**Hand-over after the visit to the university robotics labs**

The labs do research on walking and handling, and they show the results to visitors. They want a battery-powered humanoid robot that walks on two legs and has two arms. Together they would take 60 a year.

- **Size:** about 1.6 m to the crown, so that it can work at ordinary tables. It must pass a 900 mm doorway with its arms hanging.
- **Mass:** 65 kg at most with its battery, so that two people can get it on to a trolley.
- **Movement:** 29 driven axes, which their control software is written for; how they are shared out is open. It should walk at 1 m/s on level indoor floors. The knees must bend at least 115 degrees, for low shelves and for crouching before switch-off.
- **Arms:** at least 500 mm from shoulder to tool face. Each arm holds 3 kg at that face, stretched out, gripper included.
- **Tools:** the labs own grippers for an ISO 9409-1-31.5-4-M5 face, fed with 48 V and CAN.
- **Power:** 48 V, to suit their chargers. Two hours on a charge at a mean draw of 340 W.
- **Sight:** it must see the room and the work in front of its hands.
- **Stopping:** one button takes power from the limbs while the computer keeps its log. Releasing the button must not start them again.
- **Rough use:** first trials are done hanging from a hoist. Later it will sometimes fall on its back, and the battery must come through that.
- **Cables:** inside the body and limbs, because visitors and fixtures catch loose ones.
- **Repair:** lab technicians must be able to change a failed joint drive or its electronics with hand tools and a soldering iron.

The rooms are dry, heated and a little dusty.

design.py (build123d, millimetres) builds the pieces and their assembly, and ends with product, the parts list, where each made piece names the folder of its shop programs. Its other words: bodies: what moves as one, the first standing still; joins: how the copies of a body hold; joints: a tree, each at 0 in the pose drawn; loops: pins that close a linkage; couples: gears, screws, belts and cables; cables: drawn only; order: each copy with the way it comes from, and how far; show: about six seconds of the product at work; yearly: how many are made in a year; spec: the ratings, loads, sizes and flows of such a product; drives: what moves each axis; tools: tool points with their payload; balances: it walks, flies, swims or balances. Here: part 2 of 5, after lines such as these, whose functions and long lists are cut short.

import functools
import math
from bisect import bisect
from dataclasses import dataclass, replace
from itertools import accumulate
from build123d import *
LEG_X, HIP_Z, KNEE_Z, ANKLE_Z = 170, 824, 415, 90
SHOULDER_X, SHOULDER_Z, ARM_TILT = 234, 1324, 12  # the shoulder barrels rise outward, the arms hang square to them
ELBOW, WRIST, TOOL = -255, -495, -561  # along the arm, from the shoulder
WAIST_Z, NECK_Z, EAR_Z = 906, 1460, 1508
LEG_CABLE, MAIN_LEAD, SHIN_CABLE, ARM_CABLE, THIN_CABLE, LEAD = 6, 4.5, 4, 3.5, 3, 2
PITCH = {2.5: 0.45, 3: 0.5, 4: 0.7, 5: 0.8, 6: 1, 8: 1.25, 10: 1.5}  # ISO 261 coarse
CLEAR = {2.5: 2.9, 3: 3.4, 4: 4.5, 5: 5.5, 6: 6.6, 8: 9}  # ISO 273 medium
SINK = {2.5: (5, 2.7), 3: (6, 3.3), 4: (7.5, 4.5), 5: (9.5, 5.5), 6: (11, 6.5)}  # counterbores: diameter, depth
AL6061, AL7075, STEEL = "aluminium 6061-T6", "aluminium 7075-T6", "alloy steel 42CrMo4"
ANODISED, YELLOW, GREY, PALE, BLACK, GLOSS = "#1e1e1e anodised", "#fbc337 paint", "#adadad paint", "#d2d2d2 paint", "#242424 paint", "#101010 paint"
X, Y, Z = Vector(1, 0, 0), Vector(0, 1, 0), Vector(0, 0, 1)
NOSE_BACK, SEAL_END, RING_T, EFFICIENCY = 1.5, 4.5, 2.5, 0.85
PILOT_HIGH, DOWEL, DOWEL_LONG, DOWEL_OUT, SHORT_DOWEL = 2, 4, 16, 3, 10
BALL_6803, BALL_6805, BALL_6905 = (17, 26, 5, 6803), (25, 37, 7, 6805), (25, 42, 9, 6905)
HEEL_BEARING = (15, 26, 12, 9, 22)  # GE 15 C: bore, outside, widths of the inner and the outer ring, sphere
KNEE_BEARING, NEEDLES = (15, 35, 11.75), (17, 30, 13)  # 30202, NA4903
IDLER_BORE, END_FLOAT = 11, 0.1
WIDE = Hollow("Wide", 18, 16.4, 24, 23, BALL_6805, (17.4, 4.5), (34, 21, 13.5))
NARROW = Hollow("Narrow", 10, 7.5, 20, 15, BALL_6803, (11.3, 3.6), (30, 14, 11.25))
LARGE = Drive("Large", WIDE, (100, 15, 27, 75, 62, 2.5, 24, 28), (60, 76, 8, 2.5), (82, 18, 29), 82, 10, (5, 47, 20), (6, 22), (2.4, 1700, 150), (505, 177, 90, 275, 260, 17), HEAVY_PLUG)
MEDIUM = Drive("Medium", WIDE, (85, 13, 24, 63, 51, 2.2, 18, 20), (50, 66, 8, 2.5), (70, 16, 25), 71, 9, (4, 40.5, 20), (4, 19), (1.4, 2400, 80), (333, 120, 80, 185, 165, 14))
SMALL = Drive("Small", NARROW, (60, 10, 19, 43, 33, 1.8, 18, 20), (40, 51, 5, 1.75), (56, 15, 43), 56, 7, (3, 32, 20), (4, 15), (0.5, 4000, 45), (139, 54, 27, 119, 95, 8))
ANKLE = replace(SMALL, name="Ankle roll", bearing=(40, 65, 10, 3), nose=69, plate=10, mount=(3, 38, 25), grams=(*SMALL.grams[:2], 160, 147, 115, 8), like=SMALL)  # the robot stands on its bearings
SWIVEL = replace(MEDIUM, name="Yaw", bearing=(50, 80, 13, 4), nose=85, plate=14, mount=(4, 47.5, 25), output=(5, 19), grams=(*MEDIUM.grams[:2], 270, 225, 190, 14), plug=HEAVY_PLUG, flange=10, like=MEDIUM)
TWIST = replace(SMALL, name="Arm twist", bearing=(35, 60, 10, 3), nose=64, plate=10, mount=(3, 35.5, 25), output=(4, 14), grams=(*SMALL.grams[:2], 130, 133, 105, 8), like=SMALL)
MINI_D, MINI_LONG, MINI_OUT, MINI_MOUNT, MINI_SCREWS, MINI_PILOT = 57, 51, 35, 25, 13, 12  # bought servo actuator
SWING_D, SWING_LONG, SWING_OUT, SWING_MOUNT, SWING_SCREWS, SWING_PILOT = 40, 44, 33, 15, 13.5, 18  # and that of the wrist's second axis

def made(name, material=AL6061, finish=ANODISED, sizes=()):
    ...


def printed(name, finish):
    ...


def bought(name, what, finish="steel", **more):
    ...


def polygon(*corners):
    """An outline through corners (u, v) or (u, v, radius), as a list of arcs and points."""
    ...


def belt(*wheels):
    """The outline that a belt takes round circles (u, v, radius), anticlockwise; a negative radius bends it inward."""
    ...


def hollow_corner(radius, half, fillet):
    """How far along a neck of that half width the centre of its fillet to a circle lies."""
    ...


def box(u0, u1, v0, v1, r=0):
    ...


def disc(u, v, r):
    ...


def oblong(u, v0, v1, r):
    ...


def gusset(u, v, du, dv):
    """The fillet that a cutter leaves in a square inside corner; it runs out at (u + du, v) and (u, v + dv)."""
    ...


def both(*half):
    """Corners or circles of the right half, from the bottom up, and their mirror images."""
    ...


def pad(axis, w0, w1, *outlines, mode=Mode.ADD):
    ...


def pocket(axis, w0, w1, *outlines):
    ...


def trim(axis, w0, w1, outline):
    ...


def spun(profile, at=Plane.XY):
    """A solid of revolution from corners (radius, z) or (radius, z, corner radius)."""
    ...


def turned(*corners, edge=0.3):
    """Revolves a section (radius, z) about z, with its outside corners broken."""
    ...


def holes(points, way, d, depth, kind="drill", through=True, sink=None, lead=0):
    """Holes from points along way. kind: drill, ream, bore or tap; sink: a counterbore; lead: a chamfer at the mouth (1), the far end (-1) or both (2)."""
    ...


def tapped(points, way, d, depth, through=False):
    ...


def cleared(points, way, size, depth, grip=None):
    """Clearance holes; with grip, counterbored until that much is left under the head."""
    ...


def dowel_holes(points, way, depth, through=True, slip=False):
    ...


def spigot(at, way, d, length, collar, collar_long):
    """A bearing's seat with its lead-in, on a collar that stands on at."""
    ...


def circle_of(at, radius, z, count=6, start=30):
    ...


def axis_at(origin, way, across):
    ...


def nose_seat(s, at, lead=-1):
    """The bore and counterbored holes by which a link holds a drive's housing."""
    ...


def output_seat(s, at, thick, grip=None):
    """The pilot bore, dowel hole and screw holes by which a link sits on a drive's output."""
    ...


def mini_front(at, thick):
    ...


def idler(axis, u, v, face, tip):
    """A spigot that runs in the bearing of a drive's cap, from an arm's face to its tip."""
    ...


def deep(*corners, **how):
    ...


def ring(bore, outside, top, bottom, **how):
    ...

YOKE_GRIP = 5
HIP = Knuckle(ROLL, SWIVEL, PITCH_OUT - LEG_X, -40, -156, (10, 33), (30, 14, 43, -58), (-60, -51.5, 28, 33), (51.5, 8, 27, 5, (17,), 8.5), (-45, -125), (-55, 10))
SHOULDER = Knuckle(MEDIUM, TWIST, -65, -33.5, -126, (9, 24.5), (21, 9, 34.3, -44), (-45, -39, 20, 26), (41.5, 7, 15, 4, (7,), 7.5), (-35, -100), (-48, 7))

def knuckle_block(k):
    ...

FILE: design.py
def knuckle_yoke(k):
    s, (outer, inner, half, radius), (rear, _, rear_half, size, _, thread) = k.lower, k.arm, k.rear
    top, r = k.base_z + s.plate, s.seat_radius
    neck = -hollow_corner(r, half, 6.2)
    with BuildPart() as yoke:
        pad(X, -radius, radius, polygon((outer, top), (inner, top), (inner, -radius - 3), (k.roll_y, -radius - 3), (k.roll_y, radius + 1), (outer, radius + 1)))
        trim(Y, outer, k.roll_y, belt((0, 0, radius), (-half, top, 0), (half, top, 0)))
        pad(Z, k.base_z, top, belt((half, outer, 0), (half + 6.2, neck, -6.2), (0, 0, r), (rear_half, rear, 0), (-rear_half, rear, 0), (0, 0, r), (-half - 6.2, neck, -6.2), (-half, outer, 0)))
        output_seat(k.drive, k.roll, k.roll_y - outer, YOKE_GRIP)
        dowel_holes(circle_of(k.roll, k.drive.output[1], k.roll_y - outer, 1, 180), Y, k.roll_y - outer, slip=True)  # the other side's dowel
        nose_seat(s, k.twist, lead=0)  # the drive's nose has the lead-in
        tapped(k.rear_screws, -Y, size, thread)
        dowel_holes([k.rear_dowel], -Y, SHORT_DOWEL / 2, False)
    return yoke.part


def arm_plate(k, eye):
    """A rear arm's plate, with the holes by which it meets the yoke and carries the cover."""
    rear, thick, half, size, *_ = k.rear
    pad(Y, rear, k.rear_face, belt((0, 0, eye), (-half + 3, k.base_z + 2.5, 3), (half - 3, k.base_z + 2.5, 3)))
    cleared([p + Y * thick for p in k.rear_screws], -Y, size, thick)
    dowel_holes([k.rear_dowel + Y * thick], -Y, thick, slip=True)
    tapped(k.cover_posts, -Y, 3, thick, through=True)


@printed("Cable bush", BLACK)
def make_cable_bush():
    seat = WIDE.pilot / 2 - 0.15
    with BuildPart() as bush:  # keeps the cable off the edge of a pilot bore
        add(spun([(10, -6), (seat - 0.5, -6), (seat, -5.5), (seat, 0), (14, 0), (14, 1), (10, 1, 2.5)]))
    return bush.part


@made("Hip block", AL7075)
def make_hip_block():
    return knuckle_block(HIP)


@made("Hip yoke", AL7075)
def make_hip_yoke():
    return knuckle_yoke(HIP)


@made("Hip rear arm")
def make_hip_rear_arm():
    (_, outside, width, _), rear, (high, low) = BALL_6905, HIP.rear[0], HIP.posts
    with BuildPart() as arm:  # the bearing lies in its own plane, so the hip's pitch torque pulls and pushes it without bending it
        arm_plate(HIP, outside / 2 + 4)
        pad(Y, rear, rear + width + 1.5, disc(0, 0, outside / 2 + 3.5))
        holes([(0, rear, 0)], Y, outside - 0.02, width, "bore", False, lead=1)
        pocket(Y, rear, rear + width + 1.5, disc(0, 0, outside / 2 - 2.5))
        pocket(Y, rear, HIP.rear_face, disc(0, low + 24, 13), disc(0, high - 24, 13))
    return arm.part


@made("Shoulder block", AL7075)
def make_shoulder_block():
    return knuckle_block(SHOULDER)


@made("Shoulder yoke", AL7075)
def make_shoulder_yoke():
    return knuckle_yoke(SHOULDER)


@made("Shoulder rear arm")
def make_shoulder_rear_arm():
    tip = SHOULDER.roll_y + MEDIUM.boss - BALL_6803[2]
    with BuildPart() as arm:
        arm_plate(SHOULDER, 15)
        idler(Y, 0, 0, SHOULDER.rear[0], tip)
        holes([(0, SHOULDER.rear_face, 0)], -Y, IDLER_BORE, SHOULDER.rear_face - tip)
    return arm.part


# ---------------------------------------------------------------- leg: origin on the floor under the hip; both legs are alike
YAW = axis_at((0, 0, HIP_Z + HIP.twist_z), -Z, Y)
HEAD_Z, HEAD_X, HEAD_HALF, HEAD_GRIP = YAW.origin.Z - 20, 26, 30, 11
LEDGE_T, LEDGE_BACK, LEDGE_FILLET = 9, 4, 2  # the spar's ledge under the head: thickness, the x of its inner face, radius in its corners
HEAD_SCREWS = [Vector(HEAD_X, y, HEAD_Z + 10) for y in (-24, -10, 10, 24)]
KNEE_DRIVE_Z, KNEE_CRANK, KNEE_START, KNEE_OUT, KNEE_HUB = 582, 46, -65, 20.5, 30
KNEE_WAY = Vector(0, math.cos(math.radians(KNEE_START)), math.sin(math.radians(KNEE_START)))
KNEE_DRIVE = axis_at((KNEE_OUT, 0, KNEE_DRIVE_Z), X, -Z)
KNEE_FLANGE = axis_at(KNEE_DRIVE.origin, X, KNEE_WAY)
CRANK_PIN, SHIN_PIN = (Z * z + KNEE_WAY * KNEE_CRANK for z in (KNEE_DRIVE_Z, KNEE_Z))
SHIN_IN, SHIN_T, CRANK_T, LINK_T, LINK_EYE, PIN_D, PIN_LONG = 42, 7, 12, 8, 14.5, 10, 10
# At peak torque the link carries 7.7 kN at both ends of its stroke: 5.1 on the bridge's needle bearing, 2.6 on the drive's.
# Its pins are fitted bolts with the DIN 609 shank: a reamed seat takes that force, and the nut's 20 kN keep the shoulder shut against the 39 N m of overhang
KNEE_PIN, KNEE_SEAT, KNEE_THREAD, SEAT_LONG = 18, 11, 10, 6.5
BRIDGE_SINK, SPAR_BACK, SPAR_FLARE, CRADLE = 7.5, -14, 30, (4, 54.5, 18)  # the cradle's outside: its centre under the drive's, radius; and where it runs out
BRIDGE_IN, BRIDGE_OUT, BRIDGE_LEGS, BRIDGE_DOWEL = SHIN_IN + 1, 51, (3, 5), (-4, 48)  # its legs stand on two of the drive's six screws
BRIDGE_SCREWS = [circle_of(KNEE_DRIVE, LARGE.mount[1], -NOSE_BACK)[k] for k in BRIDGE_LEGS]
BRIDGE_DOWELS = [Vector(KNEE_OUT - NOSE_BACK, BRIDGE_DOWEL[0], KNEE_DRIVE_Z + k * BRIDGE_DOWEL[1]) for k in (1, -1)]
SHIM, CONE_BACK = 0.5, 0.75
CONE_IN = KNEE_HUB - KNEE_BEARING[2] + CONE_BACK
ANKLE_DRIVE_Z, ANKLE_CRANK, ANKLE_OUT, BALL_WIDE, ROD_END = 280, 60, 16, 12, 36
ANKLE_DRIVE = axis_at((ANKLE_OUT, 0, ANKLE_DRIVE_Z), X, -Y)
ANKLE_DIP = 25  # crank and lever hang this far below level, which leaves them room when the toes rise
ANKLE_WAY = Vector(0, -math.cos(math.radians(ANKLE_DIP)), -math.sin(math.radians(ANKLE_DIP)))
ANKLE_FLANGE = axis_at(ANKLE_DRIVE.origin, X, ANKLE_WAY)
ROD_HEAD, ROD_FOOT = (Z * z + ANKLE_WAY * ANKLE_CRANK for z in (ANKLE_DRIVE_Z, ANKLE_Z))
ANKLE_ROLL = axis_at((0, 6, ANKLE_Z), -Y, X)
CORE_BAR, CORE_HALF = (50, 64), 20
CORE_SCREWS = [(y, ANKLE_DRIVE_Z + k * sum(CORE_BAR) / 2) for y in (-11, 11) for k in (-1, 1)]
CORE_DOWELS = [ANKLE_DRIVE_Z + k * sum(CORE_BAR) / 2 for k in (-1, 1)]
CROSS_HALF, CLEVIS = SHIN_IN - 1.1, (6.4, 15)
SOLE_T, PLATE_TOP, SOLE_TOP, BRACKET_T, HEEL_T, BRACKET_SCREW = 8, 18, 33, 7, 12, 20
BRACKETS = ((ANKLE_ROLL.origin.Y - BRACKET_T, BRACKET_T), (ANKLE_ROLL.origin.Y + ANKLE.boss + 2, HEEL_T))  # front face, thickness
FOOT_HALF, TOE, HEEL = 77.5, -162, 104
BRACKET_SCREWS = [(x, y + thick / 2) for x in (-BRACKET_SCREW, 0, BRACKET_SCREW) for y, thick in BRACKETS]
BRACKET_DOWELS = [Vector(k * BRACKET_SCREW / 2, y + thick / 2, PLATE_TOP) for y, thick in BRACKETS for k in (1, -1)]
COVER_SCREWS = [(x, y) for x in (-55, 55) for y in (-110, 66)]
THIGH_POSTS = [(16, HEAD_HALF, HEAD_Z - 4), (4, 21, 505)]
CHEEK_POSTS = [(SHIN_IN + SHIN_T, y, z) for y, z in ((-6, 380), (0, KNEE_Z + 17.5))]
CLIP_SCREW, CLIP_BAND, CLIP_LEGS = 10, 1.2, 2.6
KNEE_CLIP, ANKLE_CLIP = (axis_at((-SHIN_IN, y, z), X, way) for y, z, way in ((-33, 364, Vector(0, 6, 1)), (0, 152, Y)))  # each holds a cable where it starts to flex
THIGH_CLIP = axis_at((-KNEE_HUB, -27.5, 519), -X, Vector(0, 1, 1))
CLIP_POST, CLIP_LUG = (clip.from_local_coords((CLIP_SCREW, 0, 0)) for clip in (THIGH_CLIP, KNEE_CLIP))
SHIN_POSTS = [(x, CORE_HALF, ANKLE_DRIVE_Z - sum(CORE_BAR) / 2) for x in (-15, 15)]


@made("Thigh head", AL7075)
def make_thigh_head():
    with BuildPart() as head:
        pad(Z, HEAD_Z, YAW.origin.Z, belt((0, 0, HEAD_HALF), (HEAD_X, -HEAD_HALF, 0), (HEAD_X, HEAD_HALF, 0)))
        pocket(Z, HEAD_Z, HEAD_Z + LEDGE_FILLET, box(HEAD_X - LEDGE_FILLET - 1, HEAD_X, -HEAD_HALF, HEAD_HALF))  # clears the spar's fillet
        output_seat(SWIVEL, YAW, YAW.origin.Z - HEAD_Z, HEAD_GRIP)
        tapped(HEAD_SCREWS, -X, 5, 11.5)
    return head.part


@made("Thigh spar", AL7075)
def make_thigh_spar():
    face, back, top, half = KNEE_OUT - NOSE_BACK, KNEE_OUT - LARGE.step, YAW.origin.Z - 1, THIGH_POSTS[1][1]
    z, (drop, cradle, run_out), hub = KNEE_DRIVE_Z, CRADLE, KNEE_BEARING[1] / 2 + 4.5
    flare, foot = z - drop - hollow_corner(cradle, half, SPAR_FLARE), z - drop - cradle
    beam = ((-half - SPAR_FLARE, flare, -SPAR_FLARE), (-half, KNEE_Z, 0), (half, KNEE_Z, 0), (half + SPAR_FLARE, flare, -SPAR_FLARE))
    rim, under = LARGE.radius - 1, HEAD_Z - LEDGE_T
    neck = ((0, z, rim), (HEAD_HALF + 10, HEAD_Z - 10, -10), (HEAD_HALF, HEAD_Z, 0), (-HEAD_HALF, HEAD_Z, 0), (-HEAD_HALF - 10, HEAD_Z - 10, -10), (0, z, rim))
    with BuildPart() as spar:  # a channel, whose flanges flare into a cradle round the drive and run out in a collar
        pad(X, SPAR_BACK, back, belt(*beam, (0, z - drop, cradle)))
        pad(X, LEDGE_BACK, back, belt(*neck[1:]))  # a collar round the drive stiffens the neck against the hip's roll torque
        trim(Y, -60, 60, polygon((SPAR_BACK, KNEE_Z), (face, KNEE_Z), (face, top), (LEDGE_BACK, top), (LEDGE_BACK, z - run_out, 12), (SPAR_BACK, foot + 16, 10)))
        pocket(X, SPAR_BACK, back, disc(0, z, LARGE.body_radius + 0.6))
        pad(X, back, face, belt(*neck, (0, z - drop, cradle), *beam, (0, z - drop, cradle)))
        pad(Y, -HEAD_HALF, HEAD_HALF, polygon((back, HEAD_Z), (HEAD_X, HEAD_Z, LEDGE_FILLET), (HEAD_X, top), (HEAD_X + 10, top), (HEAD_X + 10, under), (face, under, LEDGE_FILLET),
                                              (face, under - 3), (back, under - 3)))  # the ledge that the head stands on
        pad(X, -KNEE_HUB, KNEE_HUB, disc(0, KNEE_Z, hub))
        pad(X, -KNEE_HUB, SPAR_BACK, disc(CLIP_POST.Y, CLIP_POST.Z, 4))
        pocket(X, SPAR_BACK, face - 4, box(5 - half, half - 5, KNEE_Z + hub + 3, foot, 6.5))
        tapped([CLIP_POST], X, 4, 8)
        nose_seat(LARGE, KNEE_DRIVE)
        dowel_holes(BRIDGE_DOWELS, -X, LARGE.plate)
        for side in (1, -1):
            holes([(side * KNEE_HUB, 0, KNEE_Z)], -X * side, KNEE_BEARING[1] - 0.02, KNEE_BEARING[2], "bore", False, lead=1)
        holes([(KNEE_HUB - KNEE_BEARING[2], 0, KNEE_Z)], -X, 29, 2 * (KNEE_HUB - KNEE_BEARING[2]), "bore")
        cleared([p + X * 10 for p in HEAD_SCREWS], -X, 5, 10)
        tapped(THIGH_POSTS[:1], -Y, 3, 7)
        tapped(THIGH_POSTS[1:], -Y, 3, 5, through=True)
    return spar.part


@made("Knee crank", AL7075)
def make_knee_crank():
    s, (journal, _, width) = LARGE, NEEDLES
    with BuildPart() as crank:
        pad(Z, 0, CRANK_T, belt((0, 0, 30), (KNEE_CRANK, 0, LINK_EYE)))
        spigot((0, 0, CRANK_T), Z, journal + 0.012, width, journal + 3, BRIDGE_IN - KNEE_OUT - CRANK_T)  # runs in the bridge
        holes([(0, 0, 0)], Z, s.hollow.pilot, PILOT_HIGH + 0.5, "bore", False, lead=1)
        dowel_holes([(s.output[1], 0, 0)], Z, CRANK_T, slip=True)
        cleared(circle_of(Plane.XY, s.output[1], CRANK_T), -Z, s.output[0], CRANK_T, YOKE_GRIP)
        pocket(Z, 0, CRANK_T - SHIN_T, box(KNEE_CRANK - 9.8, KNEE_CRANK + 9.8, -8.15, 8.15, 4.2))  # holds the pin's nut by its flats
        holes([(KNEE_CRANK, 0, CRANK_T)], -Z, KNEE_SEAT, SHIN_T, "ream", lead=1)
    return crank.part


@made("Knee bridge", AL7075)
def make_knee_bridge():
    (_, outside, width), foot, z = NEEDLES, KNEE_OUT - NOSE_BACK, KNEE_DRIVE_Z
    (upper, lower), (high, low) = ([(p.Y, p.Z, r) for p in points] for points, r in ((BRIDGE_SCREWS, 7), (BRIDGE_DOWELS, 5)))
    with BuildPart() as bridge:  # carries the crank's outer end, so that the link pulls between two bearings
        pad(X, foot, BRIDGE_IN, belt(high, upper), belt(lower, low))
        pad(X, BRIDGE_IN, BRIDGE_OUT, belt((0, z, outside / 2 + 4), high, upper, lower, low))
        pad(X, BRIDGE_OUT, BRIDGE_IN + width + 1.5, disc(0, z, outside / 2 + 3.5))
        holes([(BRIDGE_IN, 0, z)], X, outside - 0.035, width, "bore", False, lead=1)  # P7, for a needle bearing in aluminium
        pocket(X, BRIDGE_IN, BRIDGE_IN + width + 0.5, disc(0, z, outside / 2 - 3))  # the floor stands clear of the inner ring and keeps it on the crank
        pocket(X, BRIDGE_IN, BRIDGE_IN + width + 2, disc(0, z, 7))
        cleared([p + X * (BRIDGE_OUT - foot) for p in BRIDGE_SCREWS], -X, 5, BRIDGE_OUT - foot, BRIDGE_OUT - foot - BRIDGE_SINK)
        dowel_holes(BRIDGE_DOWELS, X, DOWEL_LONG / 2 + 0.5, False, slip=True)
    return bridge.part


@made("Knee link", AL7075)
def make_knee_link():
    length = KNEE_DRIVE_Z - KNEE_Z
    with BuildPart() as link:
        pad(Z, 0, LINK_T, belt((0, 0, LINK_EYE), (21, -28.5, -20), (length - 21, -28.5, -20), (length, 0, LINK_EYE), (length - 21, 28.5, -20), (21, 28.5, -20)))
        holes([(x, 0, LINK_T) for x in (0, length)], -Z, KNEE_PIN + 2, LINK_T, "ream", lead=2)
    return link.part


@made("Knee axle", STEEL, "blackened steel")
def make_knee_axle():
    r, length = KNEE_BEARING[0] / 2 - 0.005, 2 * (SHIN_IN + SHIN_T) - 0.5  # short, so that its end screw clamps plates, spacers, cones and sleeve solid
    with BuildPart() as axle:
        turned((0, 4), (11, 4), (11, 0), (r, 0), (r, -length), (0, -length), edge=0.5)
        pocket(Z, 0, 4, box(9.5, 12, -8, 8), box(-12, -9.5, -8, 8))  # for a 19 mm spanner
        tapped([(0, 0, -length)], Z, 8, 16)
    return axle.part


@made("Knee sleeve", AL7075, "aluminium")
def make_knee_sleeve():
    bore, length = KNEE_BEARING[0] / 2 + 0.1, 2 * CONE_IN - SHIM
    with BuildPart() as sleeve:  # stands between the cones, so the axle's pull passes the rollers by; its collar centres it for the axle
        deep((bore, 0), (10.5, 0), (10.5, length / 2 - 4), (14.2, length / 2 - 4), (14.2, length / 2 + 4), (10.5, length / 2 + 4), (10.5, length), (bore, length), edge=0.5)
    return sleeve.part


# Chosen in steps of 0.05: the one at the sleeve for 0.03 of preload on the bearings, those at the spacers to fill the shin's fork
@bought("Knee shim", f"ground steel shim for a 15 mm axle, 21 outside, {SHIM} thick, picked to set the bearings' preload", material="steel", grams=0.67)
def make_knee_shim():
    with BuildPart() as shim:
        ring(KNEE_BEARING[0] + 0.1, 21, 0, SHIM, edge=0)
    return shim.part


@made("Knee spacer")
def make_knee_spacer():
    bore, shield, length = KNEE_BEARING[0] / 2 + 0.1, KNEE_BEARING[1] / 2 + 1.5, SHIN_IN - KNEE_HUB - SHIM
    with BuildPart() as spacer:  # its disc keeps the grease in the bearing
        deep((bore, 0), (10.5, 0), (10.5, 0.5), (shield, 0.5), (shield, 2), (10.5, 2), (10.5, length), (bore, length))
    return spacer.part


@made("Shin plate", AL7075)
def make_shin_plate():
    z = ANKLE_DRIVE_Z
    with BuildPart() as plate:
        pad(X, 0, SHIN_T, belt((0, ANKLE_Z, 16), (58, z - 95, -40), (0, z, 55), (42, z + 68, -20), (SHIN_PIN.Y, SHIN_PIN.Z, LINK_EYE - 1), (0, KNEE_Z, 22), (CLIP_LUG.Y, CLIP_LUG.Z, 6), (-68, z + 72, -40), (0, z, 55), (-58, z - 95, -40)))
        pocket(X, 0, SHIN_T, disc(0, z, MEDIUM.radius + 1), oblong(0, z - 106, z - 82, 7))
        holes([(SHIN_T, 0, KNEE_Z)], -X, KNEE_BEARING[0], SHIN_T, "ream", lead=2)
        holes([(SHIN_T, 0, ANKLE_Z)], -X, PIN_D + 2, SHIN_T, "ream", lead=2)
        dowel_holes([(SHIN_T, 0, z) for z in CORE_DOWELS], -X, SHIN_T, slip=True)
        holes([SHIN_PIN + X * SHIN_T], -X, KNEE_SEAT, SHIN_T, "ream", lead=-1)
        cleared([(SHIN_T, y, z) for y, z in CORE_SCREWS], -X, 5, SHIN_T)
        tapped([(SHIN_T, y, z) for _, y, z in CHEEK_POSTS], -X, 3, SHIN_T, through=True)
        tapped([clip.from_local_coords((CLIP_SCREW, 0, SHIN_IN + SHIN_T)) for clip in (KNEE_CLIP, ANKLE_CLIP)], -X, 4, SHIN_T, through=True)
    return plate.part


@made("Shin core")
def make_shin_core():
    z, (near, far) = ANKLE_DRIVE_Z, CORE_BAR
    with BuildPart() as core:
        pad(X, ANKLE_OUT - MEDIUM.step, ANKLE_OUT - NOSE_BACK, belt(*both((CORE_HALF, z - far, 0), (CORE_HALF + 8, z - near - 1, -8), (0.001, z, 46.5), (CORE_HALF + 8, z + near + 1, -8), (CORE_HALF, z + far, 0))))
        pad(X, -SHIN_IN, SHIN_IN, box(-CORE_HALF, CORE_HALF, z + near + 1, z + far), box(-CORE_HALF, CORE_HALF, z - far, z - near - 1))
        pocket(Z, z - far, z + far, box(-26, 1, -14, 10, 6.5))
        nose_seat(MEDIUM, ANKLE_DRIVE)
        for side in (1, -1):
            tapped([(side * SHIN_IN, y, z) for y, z in CORE_SCREWS], -X * side, 5, 11)
            dowel_holes([(side * SHIN_IN, 0, z) for z in CORE_DOWELS], -X * side, SHORT_DOWEL / 2, False)
        tapped(SHIN_POSTS, -Y, 3, 7)
    return core.part


@made("Ankle crank", AL7075)
def make_ankle_crank():
    reach = ANKLE_OUT - BALL_WIDE / 2
    with BuildPart() as crank:
        pad(Z, 0, 8, belt((0, 0, 25), (ANKLE_CRANK, 0, 9)))
        pad(Z, 2 - reach, 0, disc(ANKLE_CRANK, 0, 9))
        pad(Z, -reach, 2 - reach, disc(ANKLE_CRANK, 0, 5.4))  # bears on the ball only
        output_seat(MEDIUM, Plane.XY, 8, 3.5)
        tapped([(ANKLE_CRANK, 0, -reach)], Z, 8, reach + 8, through=True)
    return crank.part


ROD_LONG = ANKLE_DRIVE_Z - ANKLE_Z - 2 * ROD_END + 24


@bought("Ankle rod", f"ROD M8x{ROD_LONG}", "blackened steel")
def make_ankle_rod():
    with BuildPart() as bar:
        deep((0, 0), (4, 0), (4, ROD_LONG), (0, ROD_LONG), edge=0.6)
    return bar.part


@made("Ankle cross", AL7075)
def make_ankle_cross():
    s, face, root, eye, (inner, outer) = ANKLE, ANKLE_ROLL.origin.Y + NOSE_BACK, 24, 9.5, CLEVIS
    tip, cheek, flare, land = ROD_FOOT.Y - eye - 1, 27, 12, face - 3.5
    arm = [(cheek - 5, face + 1), (cheek - 5, face), (cheek, face, 4.2), (cheek, -7, 6.5), (inner, -38, 6.5), (inner, tip), (outer, tip), (outer, -43, 6.5), (CROSS_HALF, -11), (CROSS_HALF, face + 1)]
    with BuildPart() as cross:  # its arms close in on the rod's ball, so that the pin is short; their roots flare round the drive's screws
        pad(Z, ROD_FOOT.Z - eye - 1, ANKLE_Z + root + 1, polygon(*arm), polygon(*((-c[0], *c[1:]) for c in arm)))
        trim(X, -SHIN_IN, SHIN_IN, belt((ROD_FOOT.Y, ROD_FOOT.Z, eye), (-10, ANKLE_Z - 29, -flare), (land, ANKLE_Z - root, 0), (face, ANKLE_Z - root, 0),
                                        (face, ANKLE_Z + root, 0), (land, ANKLE_Z + root, 0), (-14, ANKLE_Z + 22.5, -flare)))
        pad(Y, face, face + s.plate, disc(0, ANKLE_Z, s.body_radius + 1.5))
        trim(Y, tip, face + s.plate, box(-CROSS_HALF, CROSS_HALF, 0, 2 * ANKLE_Z))
        holes([ANKLE_ROLL.origin + Y * s.step], -Y, s.nose, s.plate + 1.5, "bore", False, lead=1)
        cleared(circle_of(ANKLE_ROLL, s.mount[1], -s.step), -Y, 3, s.plate)
        holes(circle_of(ANKLE_ROLL, s.mount[1], 34), Y, SINK[3][0], 34 + s.mount_seat, through=False)  # they nick the arms, which lets the key in
        holes([p for p in circle_of(ANKLE_ROLL, s.output[1], 56) if p.Z < ANKLE_Z and abs(p.X) > 1], Y, 5, 30, through=False)  # for the key to the foot bracket's screws
        for side in (1, -1):
            tapped([(side * CROSS_HALF, 0, ANKLE_Z)], -X * side, 8, CROSS_HALF - cheek + 0.5, through=True)
        holes([ROD_FOOT + X * outer], -X, 8, 2 * outer, "ream")
    return cross.part


def foot_bracket(y, thick, radius):
    pad(Y, y, y + thick, belt((28, PLATE_TOP, 0), (28, PLATE_TOP + 12, 3), (32, ANKLE_Z - 36, -20), (0, ANKLE_Z, radius), (-32, ANKLE_Z - 36, -20), (-28, PLATE_TOP + 12, 3), (-28, PLATE_TOP, 0)))
    tapped([(x, v, PLATE_TOP) for x, v in BRACKET_SCREWS if y < v < y + thick], Z, 4, 9)
    dowel_holes([p for p in BRACKET_DOWELS if y < p.Y < y + thick], Z, SHORT_DOWEL / 2 + 0.5, False, slip=True)


@made("Foot bracket", AL7075)
def make_foot_bracket():
    with BuildPart() as bracket:
        foot_bracket(*BRACKETS[0], 21)
        output_seat(ANKLE, ANKLE_ROLL, BRACKET_T, 2.7)
    return bracket.part


@made("Heel bracket")
def make_heel_bracket():
    (y, thick), (_, outside, _, width, _) = BRACKETS[1], HEEL_BEARING
    with BuildPart() as bracket:  # its eye stays inside the drive's plugs, so they pull straight out past it
        foot_bracket(y, thick, outside / 2 + 3)
        holes([(0, y, ANKLE_Z)], Y, outside - 0.02, width, "bore", False, lead=1)
        pocket(Y, y, y + thick, disc(0, ANKLE_Z, outside / 2 - 1.5))
    return bracket.part


def footprint(inset):
    return polygon(*both((FOOT_HALF - inset, TOE + inset, 58 - inset), (FOOT_HALF - inset, HEEL - inset, 42 - inset)))


@made("Foot plate", AL7075)
def make_foot_plate():
    with BuildPart() as plate:
        pad(Z, SOLE_T, PLATE_TOP, footprint(9))
        pocket(Z, SOLE_T + 1.5, PLATE_TOP, *(box(k * 5, k * 44, *bay) for bay in ((-142, -80, 16), (-75, -8, 6.5), (14, 72, 6.5)) for k in (1, -1)))
        pocket(Z, SOLE_T, PLATE_TOP, *(box(k * 49, k * 64, -98, 54, 6.5) for k in (1, -1)))
        cleared([(x, y, SOLE_T) for x, y in BRACKET_SCREWS], Z, 4, PLATE_TOP - SOLE_T, 5.5)
        dowel_holes(BRACKET_DOWELS, -Z, SHORT_DOWEL / 2, False)
        cleared([(x, y, SOLE_T) for x, y in COVER_SCREWS], Z, 3, PLATE_TOP - SOLE_T, 5)
    return plate.part


@made("Sole", "rubber NR", "#2a2a2a rubber")
def make_sole():
    with BuildPart() as sole:
        pad(Z, 0, SOLE_TOP, footprint(0))
        fillet(sole.edges().group_by(Axis.Z)[0], 9)
        pocket(Z, SOLE_T, SOLE_TOP, footprint(8.8))
        pocket(Z, PLATE_TOP - 4, SOLE_TOP, footprint(5))
        pocket(Z, 0, 3, *(box(-55, 55, y, y + 7, 3) for y in range(TOE + 32, HEEL - 20, 17)))  # tread
        pocket(Z, 0, SOLE_T, *(disc(x, y, 4.25) for x, y in BRACKET_SCREWS + COVER_SCREWS))  # the foot and its cover come off with the sole in place
    return sole.part


TAPER = "single-row taper roller bearing of the 302 series, bore 15, outside 35, width 11.75"


@bought("Bearing 30202 outer", TAPER, "ground steel", material="bearing steel 100Cr6", grams=16)
def make_bearing_30202_outer():
    with BuildPart() as cup:
        turned((13.6, 0), (KNEE_BEARING[1] / 2, 0), (KNEE_BEARING[1] / 2, 10), (15.9, 10), edge=0.5)
    return cup.part


@bought("Bearing 30202 inner", TAPER, "ground steel", material="bearing steel 100Cr6", grams=34)
def make_bearing_30202_inner():
    bore, _, width = KNEE_BEARING
    with BuildPart() as cone:  # rollers and cage are drawn as one ring
        turned((bore / 2, CONE_BACK), (12, CONE_BACK), (13.95, 1.7), (15.7, 9.3), (12.5, 10.7), (12.5, width), (bore / 2, width), edge=0.5)
    return cone.part


NEEDLE = "needle roller bearing NA4903 with inner ring, bore 17, outside 30, width 13"


@bought("Bearing NA4903 outer", NEEDLE, "ground steel", material="bearing steel 100Cr6", grams=23)
def make_bearing_na4903_outer():
    _, outside, width = NEEDLES
    with BuildPart() as race:  # ring and needles are drawn as one
        ring(22.04, outside, -width, 0)
    return race.part


@bought("Bearing NA4903 inner", NEEDLE, "ground steel", material="bearing steel 100Cr6", grams=15)
def make_bearing_na4903_inner():
    bore, _, width = NEEDLES
    with BuildPart() as race:
        ring(bore, 22, -width, 0, edge=0.5)
    return race.part


SPHERICAL = "maintenance-free spherical plain bearing GE 15 C, bore 15, outside 26, 17 kN"


@bought("Bearing GE15 outer", SPHERICAL, "ground steel", material="steel with PTFE lining", grams=14)
def make_bearing_ge15_outer():
    _, outside, _, width, ball = HEEL_BEARING
    with BuildPart() as race:
        ring(ball - 4, outside, -width, 0)
        with Locations((0, 0, width / 2)):
            Sphere(ball / 2 + 0.03, mode=Mode.SUBTRACT)
    return race.part


@bought("Bearing GE15 inner", SPHERICAL, "chrome", material="bearing steel 100Cr6", grams=13)
def make_bearing_ge15_inner():
    bore, _, long, width, ball = HEEL_BEARING
    with BuildPart() as race:
        ring(bore, ball + 2, -(width + long) / 2, (long - width) / 2)
        with Locations((0, 0, width / 2)):
            Sphere(ball / 2, mode=Mode.INTERSECT)
    return race.part


def flanged_bush(bore, length):
    outside = bore / 2 + 1.02  # sold oversize
    with BuildPart() as bush:
        turned((bore / 2, 1), (bore / 2 + 4, 1), (bore / 2 + 4, 0), (outside, 0), (outside, 1 - length), (bore / 2, 1 - length), edge=0.2)
    return bush.part


@bought("Flanged bush", "flanged composite bush 10 x 12 x 7, flange 18", material="steel, bronze and PTFE", grams=3)
def make_flanged_bush():
    return flanged_bush(PIN_D, 7)


@bought("Knee bush", "flanged composite bush 18 x 20 x 9, flange 26", material="steel, bronze and PTFE", grams=6)
def make_knee_bush():
    return flanged_bush(KNEE_PIN, LINK_T + 1)


@bought("Wrist bush", "flanged composite bush 20 x 22 x 7, flange 28", material="steel, bronze and PTFE", grams=5)
def make_wrist_bush():
    return flanged_bush(JOURNAL, FORK_T + 1)


def shoulder_screw(d, length, thread, thread_long, head, high, fitted=False):
    shank = [(thread / 2, -SEAT_LONG), (KNEE_SEAT / 2, -SEAT_LONG), (KNEE_SEAT / 2, 0)] if fitted else [(thread / 2, 0)]
    with BuildPart() as screw:
        turned((0, -thread_long), (thread / 2, -thread_long), *shank, (d / 2 - 0.02, 0), (d / 2 - 0.02, length), (head / 2, length), (head / 2, length + high), (0, length + high), edge=0.2)
        with BuildSketch(Plane.XY.offset(length + high)):
            RegularPolygon(d / 4, 6, major_radius=False)
        extrude(amount=-0.6 * high, mode=Mode.SUBTRACT)
    return screw.part


def male(d, length, plain=0):
    return [{"male": True, "d": d, "pitch": PITCH[d], "from": [0, 0, -plain], "to": [0, 0, -length]}]


def fulcrum(name, what, thread, length, grams, plain=0):
    return bought(name, what, "blackened steel", material="alloy steel 12.9", grams=grams, threads=male(thread, length, plain))


@fulcrum("Pivot screw", "shoulder screw 10 x 10, M8, ISO 7379, 12.9", 8, 13, 20)
def make_pivot_screw():
    return shoulder_screw(PIN_D, PIN_LONG, 8, 13, 16, 7)


@fulcrum("Clevis screw", "shoulder screw 8 x 30, M6, ISO 7379, 12.9", 6, 11, 19)
def make_clevis_screw():
    return shoulder_screw(8, 2 * CLEVIS[1], 6, 11, 13, 5.5)  # the ball rides on its ground shank


@fulcrum("Crank pin", "stepped fulcrum bolt, ground journal 18 x 9.5, fitted shank 11 x 6.5, thread M10 x 6, 12.9", KNEE_THREAD, SEAT_LONG + 6, 41, SEAT_LONG)
def make_crank_pin():
    return shoulder_screw(KNEE_PIN, SHIN_IN - KNEE_OUT - CRANK_T, KNEE_THREAD, SEAT_LONG + 6, 23, 5, True)


@fulcrum("Lever pin", "stepped fulcrum bolt, ground journal 18 x 9.5, fitted shank 11 x 6.5, thread M10 x 9, 12.9", KNEE_THREAD, SEAT_LONG + 9, 43, SEAT_LONG)
def make_lever_pin():
    return shoulder_screw(KNEE_PIN, SHIN_IN - KNEE_OUT - CRANK_T, KNEE_THREAD, SEAT_LONG + 9, 23, 5, True)


@fulcrum("Wrist pin", "stepped fulcrum bolt, low head, ground shank 8 x 6, thread M5 x 6, 12.9", 5, 6, 5)
def make_wrist_pin():
    return shoulder_screw(WRIST_PIN, 6, 5, 6, 11, 3)


@bought("Axle washer", "large washer M8, 8.4 x 24 x 2, ISO 7093", "zinc steel", material="steel", grams=6)
def make_axle_washer():
    with BuildPart() as washer:
        ring(8.4, 24, -2, 0, edge=0)
    return washer.part


@bought("Clevis washer", "ISO7089 M6", "blackened steel")
def make_clevis_washer():
    with BuildPart() as washer:
        ring(6.4, 12, -1.6, 0, edge=0)
    return washer.part


@bought("Lever washer", "ISO7089 M10", "blackened steel")
def make_lever_washer():
    with BuildPart() as washer:
        ring(10.5, 20, -2, 0, edge=0)
    return washer.part


def hexagon_nut(d, across, high):
    with BuildPart() as nut:
        with BuildSketch():
            RegularPolygon(across / 2, 6, major_radius=False)
            Circle(d / 2, mode=Mode.SUBTRACT)
        extrude(amount=high)
    return nut.part


@bought("Jam nut", "ISO4035 M8", "blackened steel")
def make_jam_nut():
    return hexagon_nut(8, 13, 4)


@bought("Clevis nut", "ISO7040 M6", "blackened steel")
def make_clevis_nut():
    return hexagon_nut(6, 10, 7)


@bought("Lever nut", "ISO4035 M10", "blackened steel")
def make_lever_nut():
    return hexagon_nut(KNEE_THREAD, 16, 5)


@bought("Hoist nut", "ISO4032 M8", "zinc steel")
def make_hoist_nut():
    return hexagon_nut(8, 13, 6.8)


def cable_clip(d):
    r = d / 2 + CLIP_BAND
    with BuildPart() as clip:
        pad(Y, -5, 5, disc(0, r, r))
        pad(Z, 0, CLIP_LEGS, polygon((0, -5), (CLIP_SCREW + 5, -5, 4), (CLIP_SCREW + 5, 5, 4), (0, 5)))
        pocket(Y, -5, 5, disc(0, r, d / 2))
        pocket(Z, 0, CLIP_LEGS, disc(CLIP_SCREW, 0, 2.2))
    return clip.part


@bought("Knee clip", "rubber-cushioned P-clip 4 mm, 10 wide, M4, black", "black rubber", material="steel and EPDM", grams=2)
def make_knee_clip():
    return cable_clip(SHIN_CABLE)


@bought("Ankle clip", "nylon P-clip 4 mm, 10 wide, M4, black", "black plastic", material="PA6", grams=0.55)
def make_ankle_clip():
    return cable_clip(SHIN_CABLE)


EYE = "female rod end M8, right-hand, bore 8, 10 kN"


@bought("Rod end eye", EYE, "blackened steel", material="steel", grams=33)
def make_rod_end_eye():
    with BuildPart() as eye:
        pad(Y, -4.5, 4.5, disc(0, 0, 11))
        fillet(eye.edges().filter_by(GeomType.CIRCLE), 1.3)
        pad(Z, -ROD_END, -9.5, disc(0, 0, 6.25))
        with BuildSketch(Plane.XY.offset(-ROD_END)):
            RegularPolygon(7, 6, major_radius=False)
        extrude(amount=5)
        Sphere(7.97, mode=Mode.SUBTRACT)
        holes([(0, 0, -ROD_END)], Z, 8, 16, "tap")
    return eye.part


@bought("Rod end ball", EYE, "chrome", material="bearing steel", grams=10)
def make_rod_end_ball():
    with BuildPart() as ball:
        Sphere(7.94)
        Box(16, BALL_WIDE, 16, mode=Mode.INTERSECT)
        pocket(Y, -BALL_WIDE, BALL_WIDE, disc(0, 0, 4))
    return ball.part


# ---------------------------------------------------------------- arm: origin at the shoulder, x outward
ELBOW_DRIVE = axis_at((32, 0, ELBOW), X, -Z)
ELBOW_ARM, ELBOW_HALF, ELBOW_BASE = 7, 11, SHOULDER.twist_z - 9
ELBOW_INNER = ELBOW_DRIVE.origin.X - SMALL.boss - 1
ELBOW_SCREWS = [Vector(ELBOW_INNER, y, ELBOW_BASE + 4.5) for y in (-6, 6)]
ELBOW_DOWEL = sum(ELBOW_SCREWS, Vector()) / 2
ELBOW_POSTS = [(x, 23, ELBOW_BASE + 4.5) for x in (-19, 19)]

ELBOW_CAP_SCREWS = [Vector(ELBOW_DRIVE.origin.X + ELBOW_ARM, y, ELBOW - 9) for y in (-22.5, 22.5)]
FOREARM = axis_at((0, 0, -386), -Z, X)
FOREARM_FOOT = FOREARM.origin.Z + MINI_LONG
FOREARM_POSTS = [(x, 29, FOREARM_FOOT + 3.5) for x in (-7, 7)]
FORK_IN, FORK_T, WRIST_CRANK, WRIST_DISC, WRIST_PIN = 26, 6, 18, (33, 39), 8
WRIST_DRIVE = axis_at((FORK_IN + 1, 0, -425), X, Y)
FORK_POSTS = [(-FORK_IN - FORK_T / 2, 12, z) for z in (-410, -445)]
HUB_R, HUB_HALF, HUB_DEEP = 25.5, 24.9, 22
SWING = axis_at((0, HUB_DEEP - 3 - SWING_LONG, 0), -Y, X)  # the second axis, in the hub
JOURNAL, JOURNAL_CIRCLE, JOURNAL_GRIP, JOURNAL_DOWEL = 20, 6, 7.1, 21
JOURNAL_END = FORK_IN + FORK_T + 1.1
STRAP_T, STRAP_HALF, STEM_FOOT, TOOL_CIRCLE, TOOL_RECESS = 6, 17.5, TOOL - WRIST + 12, 31.5, 8


def fore_and_aft(posts):
    """Tapped on both faces, so that one piece serves the left and the right arm."""
    for side in (1, -1):
        tapped([(x, side * y, z) for x, y, z in posts], -Y * side, 3, 7)


@made("Elbow yoke", AL7075)
def make_elbow_yoke():
    out, top, half = ELBOW_DRIVE.origin.X, SHOULDER.twist_z, ELBOW_POSTS[0][1]
    with BuildPart() as yoke:
        pad(Z, ELBOW_BASE, top, polygon((ELBOW_INNER, -ELBOW_HALF), (-24, -half), (23, -half), (out - 4, -ELBOW_HALF, 6.2), (out + ELBOW_ARM, -ELBOW_HALF), (out + ELBOW_ARM, ELBOW_HALF), (out - 4, ELBOW_HALF, 6.2), (23, half), (-24, half), (ELBOW_INNER, ELBOW_HALF)))
        pad(X, out, out + ELBOW_ARM, belt((0, ELBOW, 29), (ELBOW_HALF + 10, ELBOW + 34, -10), (ELBOW_HALF, ELBOW_BASE, 0), (-ELBOW_HALF, ELBOW_BASE, 0), (-ELBOW_HALF - 10, ELBOW + 34, -10)))
        at = SHOULDER.twist
        holes([at.origin], -Z, NARROW.pilot, top - ELBOW_BASE, "bore", lead=1)
        dowel_holes(circle_of(at, TWIST.output[1], 0, 2, 0), -Z, top - ELBOW_BASE, slip=True)
        cleared(circle_of(at, TWIST.output[1], 0), -Z, 4, top - ELBOW_BASE)
        output_seat(SMALL, ELBOW_DRIVE, ELBOW_ARM, 2.7)
        tapped(ELBOW_SCREWS, X, 4, 9)
        dowel_holes([ELBOW_DOWEL], X, SHORT_DOWEL / 2, False)
        tapped(ELBOW_CAP_SCREWS, -X, 3, ELBOW_ARM, through=True)
        fore_and_aft(ELBOW_POSTS)
    return yoke.part


@made("Elbow inner arm")
def make_elbow_inner_arm():
    face = ELBOW_INNER - ELBOW_ARM
    with BuildPart() as arm:
        pad(X, face, ELBOW_INNER, belt((0, ELBOW, ELBOW_HALF + 0.5), (ELBOW_HALF - 2, SHOULDER.twist_z - 2, 2), (2 - ELBOW_HALF, SHOULDER.twist_z - 2, 2)))
        idler(X, 0, ELBOW, ELBOW_INNER, ELBOW_INNER + 6)
        holes([(face, 0, ELBOW)], X, IDLER_BORE, ELBOW_ARM + 6)
        cleared([p - X * ELBOW_ARM for p in ELBOW_SCREWS], X, 4, ELBOW_ARM)
        dowel_holes([ELBOW_DOWEL - X * ELBOW_ARM], X, ELBOW_ARM, slip=True)
    return arm.part


ELBOW_DRUM_POSTS = [(ELBOW_DRIVE.origin.X - NOSE_BACK - SMALL.plate / 2, 13, ELBOW - 54)]


@made("Elbow block", AL7075)
def make_elbow_block():
    face, half, top = ELBOW_DRIVE.origin.X - NOSE_BACK, 13, FOREARM_FOOT + 7
    back = face - SMALL.plate
    with BuildPart() as block:
        pad(X, back, face, belt((0, ELBOW, 36.5), (-half - 8, ELBOW - 41, -8), (-half - 3.2, top + 3.2, -3.2), (-29, top, 0), (-29, FOREARM_FOOT, 0), (29, FOREARM_FOOT, 0), (29, top, 0), (half + 3.2, top + 3.2, -3.2), (half + 8, ELBOW - 41, -8)))
        pad(Z, FOREARM_FOOT, top, polygon((-29, -14, 5), (-14, -29, 5), (face, -29), (face, 29), (-14, 29, 5), (-29, 14, 5)))
        nose_seat(SMALL, ELBOW_DRIVE)
        cleared(circle_of(FOREARM, MINI_MOUNT, -MINI_LONG, 4, 45), Z, 3, 7)
        holes([(0, 0, FOREARM_FOOT)], Z, 26, 7, "bore")
        fore_and_aft(FOREARM_POSTS + ELBOW_DRUM_POSTS)
    return block.part


@made("Wrist fork")
def make_wrist_fork():
    top, out, z = FOREARM.origin.Z, FORK_IN + FORK_T, WRIST_DRIVE.origin.Z
    with BuildPart() as fork:
        pad(X, -FORK_IN, FORK_IN, box(-16, 16, top - 7, top))
        pad(X, FORK_IN, out, belt((0, WRIST, 16), (0, z, 30), (16, top, 0), (-16, top, 0), (0, z, 30)))
        pad(X, -out, -FORK_IN, belt((0, WRIST, 16), (32, WRIST + 30, -20), (12, top, 0), (-12, top, 0), (-32, WRIST + 30, -20)))
        for side, half in ((1, 16), (-1, 12)):
            pad(Y, -half, half, gusset(side * FORK_IN, top - 7, -side * 3.2, -3.2))
        holes([FOREARM.origin], -Z, MINI_PILOT, 7, "ream")
        cleared(circle_of(FOREARM, MINI_SCREWS, 0, 4, 45), -Z, 3, 7)
        pocket(X, FORK_IN, out, box(-35, 0, z - 6.5, z + 6.5))  # the actuator's pilot slides in here
        mini_front(WRIST_DRIVE, FORK_T)
        for side in (1, -1):
            holes([(side * out, 0, WRIST)], -X * side, JOURNAL + 2, FORK_T, "bore", lead=1)
        fore_and_aft(FORK_POSTS)
    return fork.part


@made("Wrist crank", AL7075)
def make_wrist_crank():
    near, far = (x - WRIST_DRIVE.origin.X for x in WRIST_DISC)
    with BuildPart() as crank:
        turned((MINI_PILOT / 2, 0), (17, 0), (17, near), (WRIST_CRANK + 5, near), (WRIST_CRANK + 5, far), (MINI_PILOT / 2, far))
        cleared(circle_of(Plane.XY, MINI_SCREWS, far, 4, 45), -Z, 3, far, 7)
        tapped([(WRIST_CRANK, 0, far)], -Z, 5, far, through=True)
    return crank.part


def journal(radius, end):
    """A stub that stands on a flat of the hub. Two screws hold it, and two dowels, reamed with the hub and pressed in, carry the torque."""
    turned((0, end), (radius, end), (radius, JOURNAL_END), (JOURNAL / 2 - 0.02, JOURNAL_END), (JOURNAL / 2 - 0.02, HUB_HALF), (0, HUB_HALF), edge=0.5)
    cleared(circle_of(Plane.XY, JOURNAL_CIRCLE, end, 2, 90), -Z, 3, end - HUB_HALF, JOURNAL_GRIP)
    dowel_holes(circle_of(Plane.XY, JOURNAL_CIRCLE, end, 2, 0), -Z, end - HUB_HALF)


@made("Wrist shaft", STEEL, "blackened steel")
def make_wrist_shaft():
    with BuildPart() as shaft:
        journal(WRIST_CRANK + 5, WRIST_DISC[1])
        tapped([(WRIST_CRANK, 0, WRIST_DISC[1])], -Z, 5, WRIST_DISC[1] - JOURNAL_END, through=True)
    return shaft.part


@made("Wrist trunnion", STEEL, "blackened steel")
def make_wrist_trunnion():
    with BuildPart() as trunnion:
        journal(JOURNAL / 2 + 3, JOURNAL_DOWEL + DOWEL_LONG)
    return trunnion.part


@made("Wrist link", "phosphor bronze", "bronze")
def make_wrist_link():
    length = WRIST_DRIVE.origin.Z - WRIST
    with BuildPart() as link:
        pad(Z, 0, 5.7, belt((0, 0, 6.5), (length, 0, 6.5)))
        holes([(x, 0, 5.7) for x in (0, length)], -Z, WRIST_PIN, 5.7, "ream")
    return link.part


@made("Wrist hub", AL7075)
def make_wrist_hub():
    flat, floor = JOURNAL / 2, SWING.origin.Y + SWING_LONG
    with BuildPart() as hub:  # a cup round the actuator of the second axis
        pad(Y, -HUB_DEEP, HUB_DEEP, belt((HUB_HALF, -flat, 0), (HUB_HALF, flat, 0), (0, 0, HUB_R), (-HUB_HALF, flat, 0), (-HUB_HALF, -flat, 0), (0, 0, HUB_R)))
        holes([(0, -HUB_DEEP, 0)], Y, SWING_D, floor + HUB_DEEP, "bore", False, lead=1)
        pocket(Y, floor, HUB_DEEP, disc(0, 0, 10))  # for the plugs
        cleared(circle_of(SWING, SWING_MOUNT, SWING.origin.Y - HUB_DEEP, 4, 45), -Y, 3, HUB_DEEP - floor)
        for side in (1, -1):
            at = axis_at((0, 0, 0), X * side, Y)
            tapped(circle_of(at, JOURNAL_CIRCLE, HUB_HALF, 2, 90), -at.z_dir, 3, 6.5, through=True)
            dowel_holes(circle_of(at, JOURNAL_CIRCLE, HUB_HALF, 2, 0), -at.z_dir, 5.2)
    return hub.part


@made("Wrist stem", AL7075)
def make_wrist_stem():
    end, back = TOOL - WRIST, SWING.origin.Y
    front = back - STRAP_T
    with BuildPart() as stem:  # tool face ISO 9409-1-31.5-4-M5: 40 across, pilot bore 20, pin hole 5
        pad(Y, front, back, belt((0, 0, STRAP_HALF + 1), (-STRAP_HALF, STEM_FOOT, 0), (STRAP_HALF, STEM_FOOT, 0)))
        pad(Z, end + 3, STEM_FOOT, belt((0, 0, 20), (-STRAP_HALF, back, 0), (-STRAP_HALF, front, 0), (STRAP_HALF, front, 0), (STRAP_HALF, back, 0)))
        pad(Z, end, end + 3, disc(0, 0, 20))
        holes(circle_of(SWING, 0, STRAP_T, 1), Y, SWING_PILOT, STRAP_T, "ream")
        cleared(circle_of(SWING, SWING_SCREWS, STRAP_T, 6, 0), Y, 3, STRAP_T, STRAP_T - SINK[3][1])
        holes([(0, 0, end)], Z, 20, TOOL_RECESS, "bore", False, lead=1)
        holes([(0, 0, end + TOOL_RECESS)], Z, 9.1, STEM_FOOT - end - TOOL_RECESS)
        tapped(circle_of(Plane.XY, TOOL_CIRCLE / 2, end, 4, 45), Z, 5, STEM_FOOT - end, through=True)
        holes([(TOOL_CIRCLE / 2, 0, end)], Z, 5, 6, "ream", False)
    return stem.part


# ---------------------------------------------------------------- torso and neck
ARM = Pos(SHOULDER_X, 0, SHOULDER_Z) * Rot(0, -ARM_TILT, 0)
TORSO_DRIVE = axis_at((0, 0, WAIST_Z), -Z, X)
CAGE_IN, CAGE_T, CAGE_FOOT, SOCKET_BASE = 55, 5, 33, (-132, -120)
SHELF_Z, DECK_Z, DECK_T = 1087, 1366, 8
BATTERY = (130, 88, 150)  # wide, deep, high
SOCKET_SCREWS = [Vector(sum(SOCKET_BASE) / 2, 0, z) for z in (-40, 40)]
WAIST_SCREWS = [(x, WAIST_Z + SWIVEL.step - SWIVEL.plate / 2) for x in (-27, -15, 15, 27)]
SHELF_SCREWS, DECK_SCREWS = [(x, SHELF_Z + 4) for x in (-50, 50)], [(x, DECK_Z + 1.5) for x in (-33, 33)]
CAGE_SCREWS = WAIST_SCREWS + SHELF_SCREWS + DECK_SCREWS + [(k * (p := (ARM * Pos(q)).position).X, p.Z) for q in SOCKET_SCREWS for k in (1, -1)]
BACK_POSTS = [(x, CAGE_IN + CAGE_T, z) for x, z in ((-60, 1310), (60, 1310))]
WAIST_POSTS = [(x, CAGE_IN + CAGE_T, 985) for x in (-26, 26)]
GUARD, GUARD_RAIL = (79, SHELF_Z + 13, SHELF_Z + 160, CAGE_IN + CAGE_T + 14), 73.5  # half width, bottom, top, back; the middle of its rails
GUARD_SCREWS, DOOR_POSTS = ([(k * GUARD_RAIL, GUARD[3], z) for k in (1, -1) for z in heights] for heights in ((1122, 1232), (1140, 1214)))
BATTERY_BACK = CAGE_IN + CAGE_T + 4
BATTERY_SCREWS = [(x, BATTERY_BACK, z) for x in (-50, 50) for z in (1140, 1206)]
CONTACTOR, CONTACTOR_SIZE = Vector(-51, 8, SHELF_Z - 1), (32, 44, 42)
CONTACTOR_SCREWS = [CONTACTOR + Y * k * 28 for k in (1, -1)]
FANS, FAN_HOLES, EYES = (1035, 1288), 25, [(x, 1346) for x in (-66, 66)]
BOARD_Z, BOARD_SIZE, BOARD_LIFT = 1034, (130, 86), 6
BOARD_SCREWS = [(x, BOARD_Z + z) for x in (-40, 40) for z in (-38, 38)]
COMPUTER_SCREWS = [(x, z) for x in (-46, 46) for z in (1110, 1180)]
CAMERA_Z = 1242
CAMERA_SCREWS = [(0, CAMERA_Z + z) for z in (-24, 24)]
NECK_YAW, NECK_PITCH = axis_at((0, 0, DECK_Z + 1), Z, -Y), axis_at((25, 0, NECK_Z), X, Z)
NECK_FOOT, NECK_POST = (DECK_Z + DECK_T + 1, DECK_Z + DECK_T + 8), NECK_PITCH.origin.X - MINI_LONG
GROMMET_AT, GROMMET = Vector(0, 38, DECK_Z), (14, 10, 18, 1.5)  # hole, bore, flange, panel
BATTERY_PLUG = Vector(-20, BATTERY_BACK + 5, SHELF_Z + 17)
BATTERY_TOP_PLUGS = [Vector(x, BATTERY_PLUG.Y, SHELF_Z + 157) for x in (45, -45)]  # for the power button and the charger
COLLAR_SCREWS = [Vector(x, 42, DECK_Z + DECK_T) for x in (-24, 24)]
NECK_SCREWS = [Vector(NECK_POST - 7, y, 1398) for y in (-7, 7)]
HEAD_TIES, HEAD_BAR = [(x, z) for x in (-52, 52) for z in (1516, 1540)], 4


def cage_edges(screws):
    for side in (1, -1):
        tapped([(x, side * CAGE_IN, z) for x, z in screws], -Y * side, 5, 11)


def cage_plate(y):
    """The outline of the front and the rear plate, and the holes by which they meet the cross members."""
    low, top = WAIST_Z + NOSE_BACK, DECK_Z + DECK_T
    pad(Y, y, y + CAGE_T, polygon(*both((CAGE_FOOT, low - 1, 3), (48, 990, 30), (52, 1060, 20), (82, 1112, 20), (86, 1200, 20), (130, 1250, 8), (110, 1346, 8), (44, top, 5))))
    pocket(Y, y, y + CAGE_T, polygon((-9, 926, 4), (9, 926, 4), (22, 974, 5), (-22, 974, 5)), *(polygon((k * 74, 1256, 5), (k * 108, 1268, 5), (k * 96, 1324, 5), (k * 74, 1324, 5)) for k in (1, -1)))
    cleared([(x, y, z) for x, z in CAGE_SCREWS], Y, 5, CAGE_T)


@made("Front plate")
def make_front_plate():
    y = -CAGE_IN - CAGE_T
    with BuildPart() as plate:
        cage_plate(y)
        pocket(Y, y, y + CAGE_T, box(-31, 31, 1000, 1070, 8), box(-36, 36, 1104, 1186, 8), *(box(k * a, k * b, *heights, 8) for k in (1, -1) for a, b, *heights in ((14, 62, 1204, 1344), (54, 72, 1116, 1192))))
        cleared([(x, y, z) for x, z in COMPUTER_SCREWS + CAMERA_SCREWS], Y, 4, CAGE_T)
        tapped([(x, y, z) for x, z in BOARD_SCREWS], Y, 3, CAGE_T, through=True)
    return plate.part


def lead_window(grown=0):
    """The battery's leads pass the rear plate here."""
    return box(BATTERY_PLUG.X - 13 - grown, BATTERY_PLUG.X + 13 + grown, SHELF_Z - 19 - grown, SHELF_Z - 2 + grown, 4 + grown)


@bought("Edge strip", "rubber edge channel for 5 mm plate, cut to length", "black rubber", material="rubber", grams=1.2, flexible=True)
def make_edge_strip():
    with BuildPart() as strip:  # keeps the battery's leads off the plate
        pad(Y, CAGE_IN - 1, CAGE_IN + CAGE_T + 1, lead_window(1))
        pocket(Y, CAGE_IN, CAGE_IN + CAGE_T, lead_window(1))
        pad(Y, CAGE_IN, CAGE_IN + CAGE_T, lead_window())
        pocket(Y, CAGE_IN - 1, CAGE_IN + CAGE_T + 1, lead_window(-1))
    return strip.part


@made("Rear plate")
def make_rear_plate():
    y, half = CAGE_IN, BATTERY[0] / 2 + 2
    with BuildPart() as plate:
        cage_plate(y)
        pocket(Y, y, y + CAGE_T, box(-half, half, SHELF_Z + 10, SHELF_Z + 14 + BATTERY[2], 3), *(disc(0, z, 28) for z in FANS), box(-30, 30, 1328, 1358, 8), lead_window(),
               *(box(k * 36, k * 53, 1272, 1328, 8) for k in (1, -1)))
        tapped([(x, y, z) for x, _, z in BACK_POSTS + WAIST_POSTS], Y, 3, CAGE_T, through=True)
        tapped([(x, y, z + k) for z in FANS for x, k in ((-FAN_HOLES, -FAN_HOLES), (FAN_HOLES, FAN_HOLES))] + [(x, y, z) for x, _, z in GUARD_SCREWS], Y, 4, CAGE_T, through=True)
        holes([(x, y, z) for x, z in EYES], Y, CLEAR[8], CAGE_T)
    return plate.part


@made("Waist plate", AL7075)
def make_waist_plate():
    rim = SWIVEL.seat_radius
    with BuildPart() as plate:
        pad(Z, WAIST_Z + NOSE_BACK, WAIST_Z + SWIVEL.step, belt((CAGE_FOOT, -CAGE_IN, 0), (0, 0, rim), (CAGE_FOOT, CAGE_IN, 0), (-CAGE_FOOT, CAGE_IN, 0), (0, 0, rim), (-CAGE_FOOT, -CAGE_IN, 0)))
        nose_seat(SWIVEL, TORSO_DRIVE)
        cage_edges(WAIST_SCREWS)
    return plate.part


@made("Battery shelf")
def make_battery_shelf():
    with BuildPart() as shelf:
        pad(Z, SHELF_Z - 1, SHELF_Z + 11, box(-60, 60, -CAGE_IN, CAGE_IN))
        pocket(Z, SHELF_Z - 1, SHELF_Z + 11, box(-42, 42, -47, 47, 8.5))
        cage_edges(SHELF_SCREWS)
        tapped(CONTACTOR_SCREWS, Z, 4, 12, through=True)
    return shelf.part


@made("Battery guard")
def make_battery_guard():
    (half, low, high, back), face, pack = GUARD, CAGE_IN + CAGE_T, BATTERY[0] / 2 + 1
    with BuildPart() as guard:  # carries the pack and its door, and takes a fall on the back past the cells into the rear plate
        pad(Y, face, back, box(-half, half, low, high, 8))
        pocket(Y, face, BATTERY_BACK, box(-pack, pack, low - 1, high + 1))
        pocket(Y, BATTERY_BACK + 1.5, back, *(box(*sorted((k * 1.5, k * 68)), z, z + 31, 6.5) for k in (1, -1) for z in range(low + 27, high - 31, 33)))  # leaves ribs
        pocket(Y, face, back, polygon(*((BATTERY_PLUG.X + x, z, r) for x, z, r in both((13, low - 1, 0), (13, BATTERY_PLUG.Z + 17, 6.5)))),
               *(polygon(*((p.X + x, z, r) for x, z, r in both((10, p.Z - 17, 6.5), (10, high + 1, 0)))) for p in BATTERY_TOP_PLUGS))
        cleared(GUARD_SCREWS, -Y, 4, back - face, 7)
        cleared(BATTERY_SCREWS, Y, 4, 1.5)
        tapped(DOOR_POSTS, -Y, 3, 7)
    return guard.part
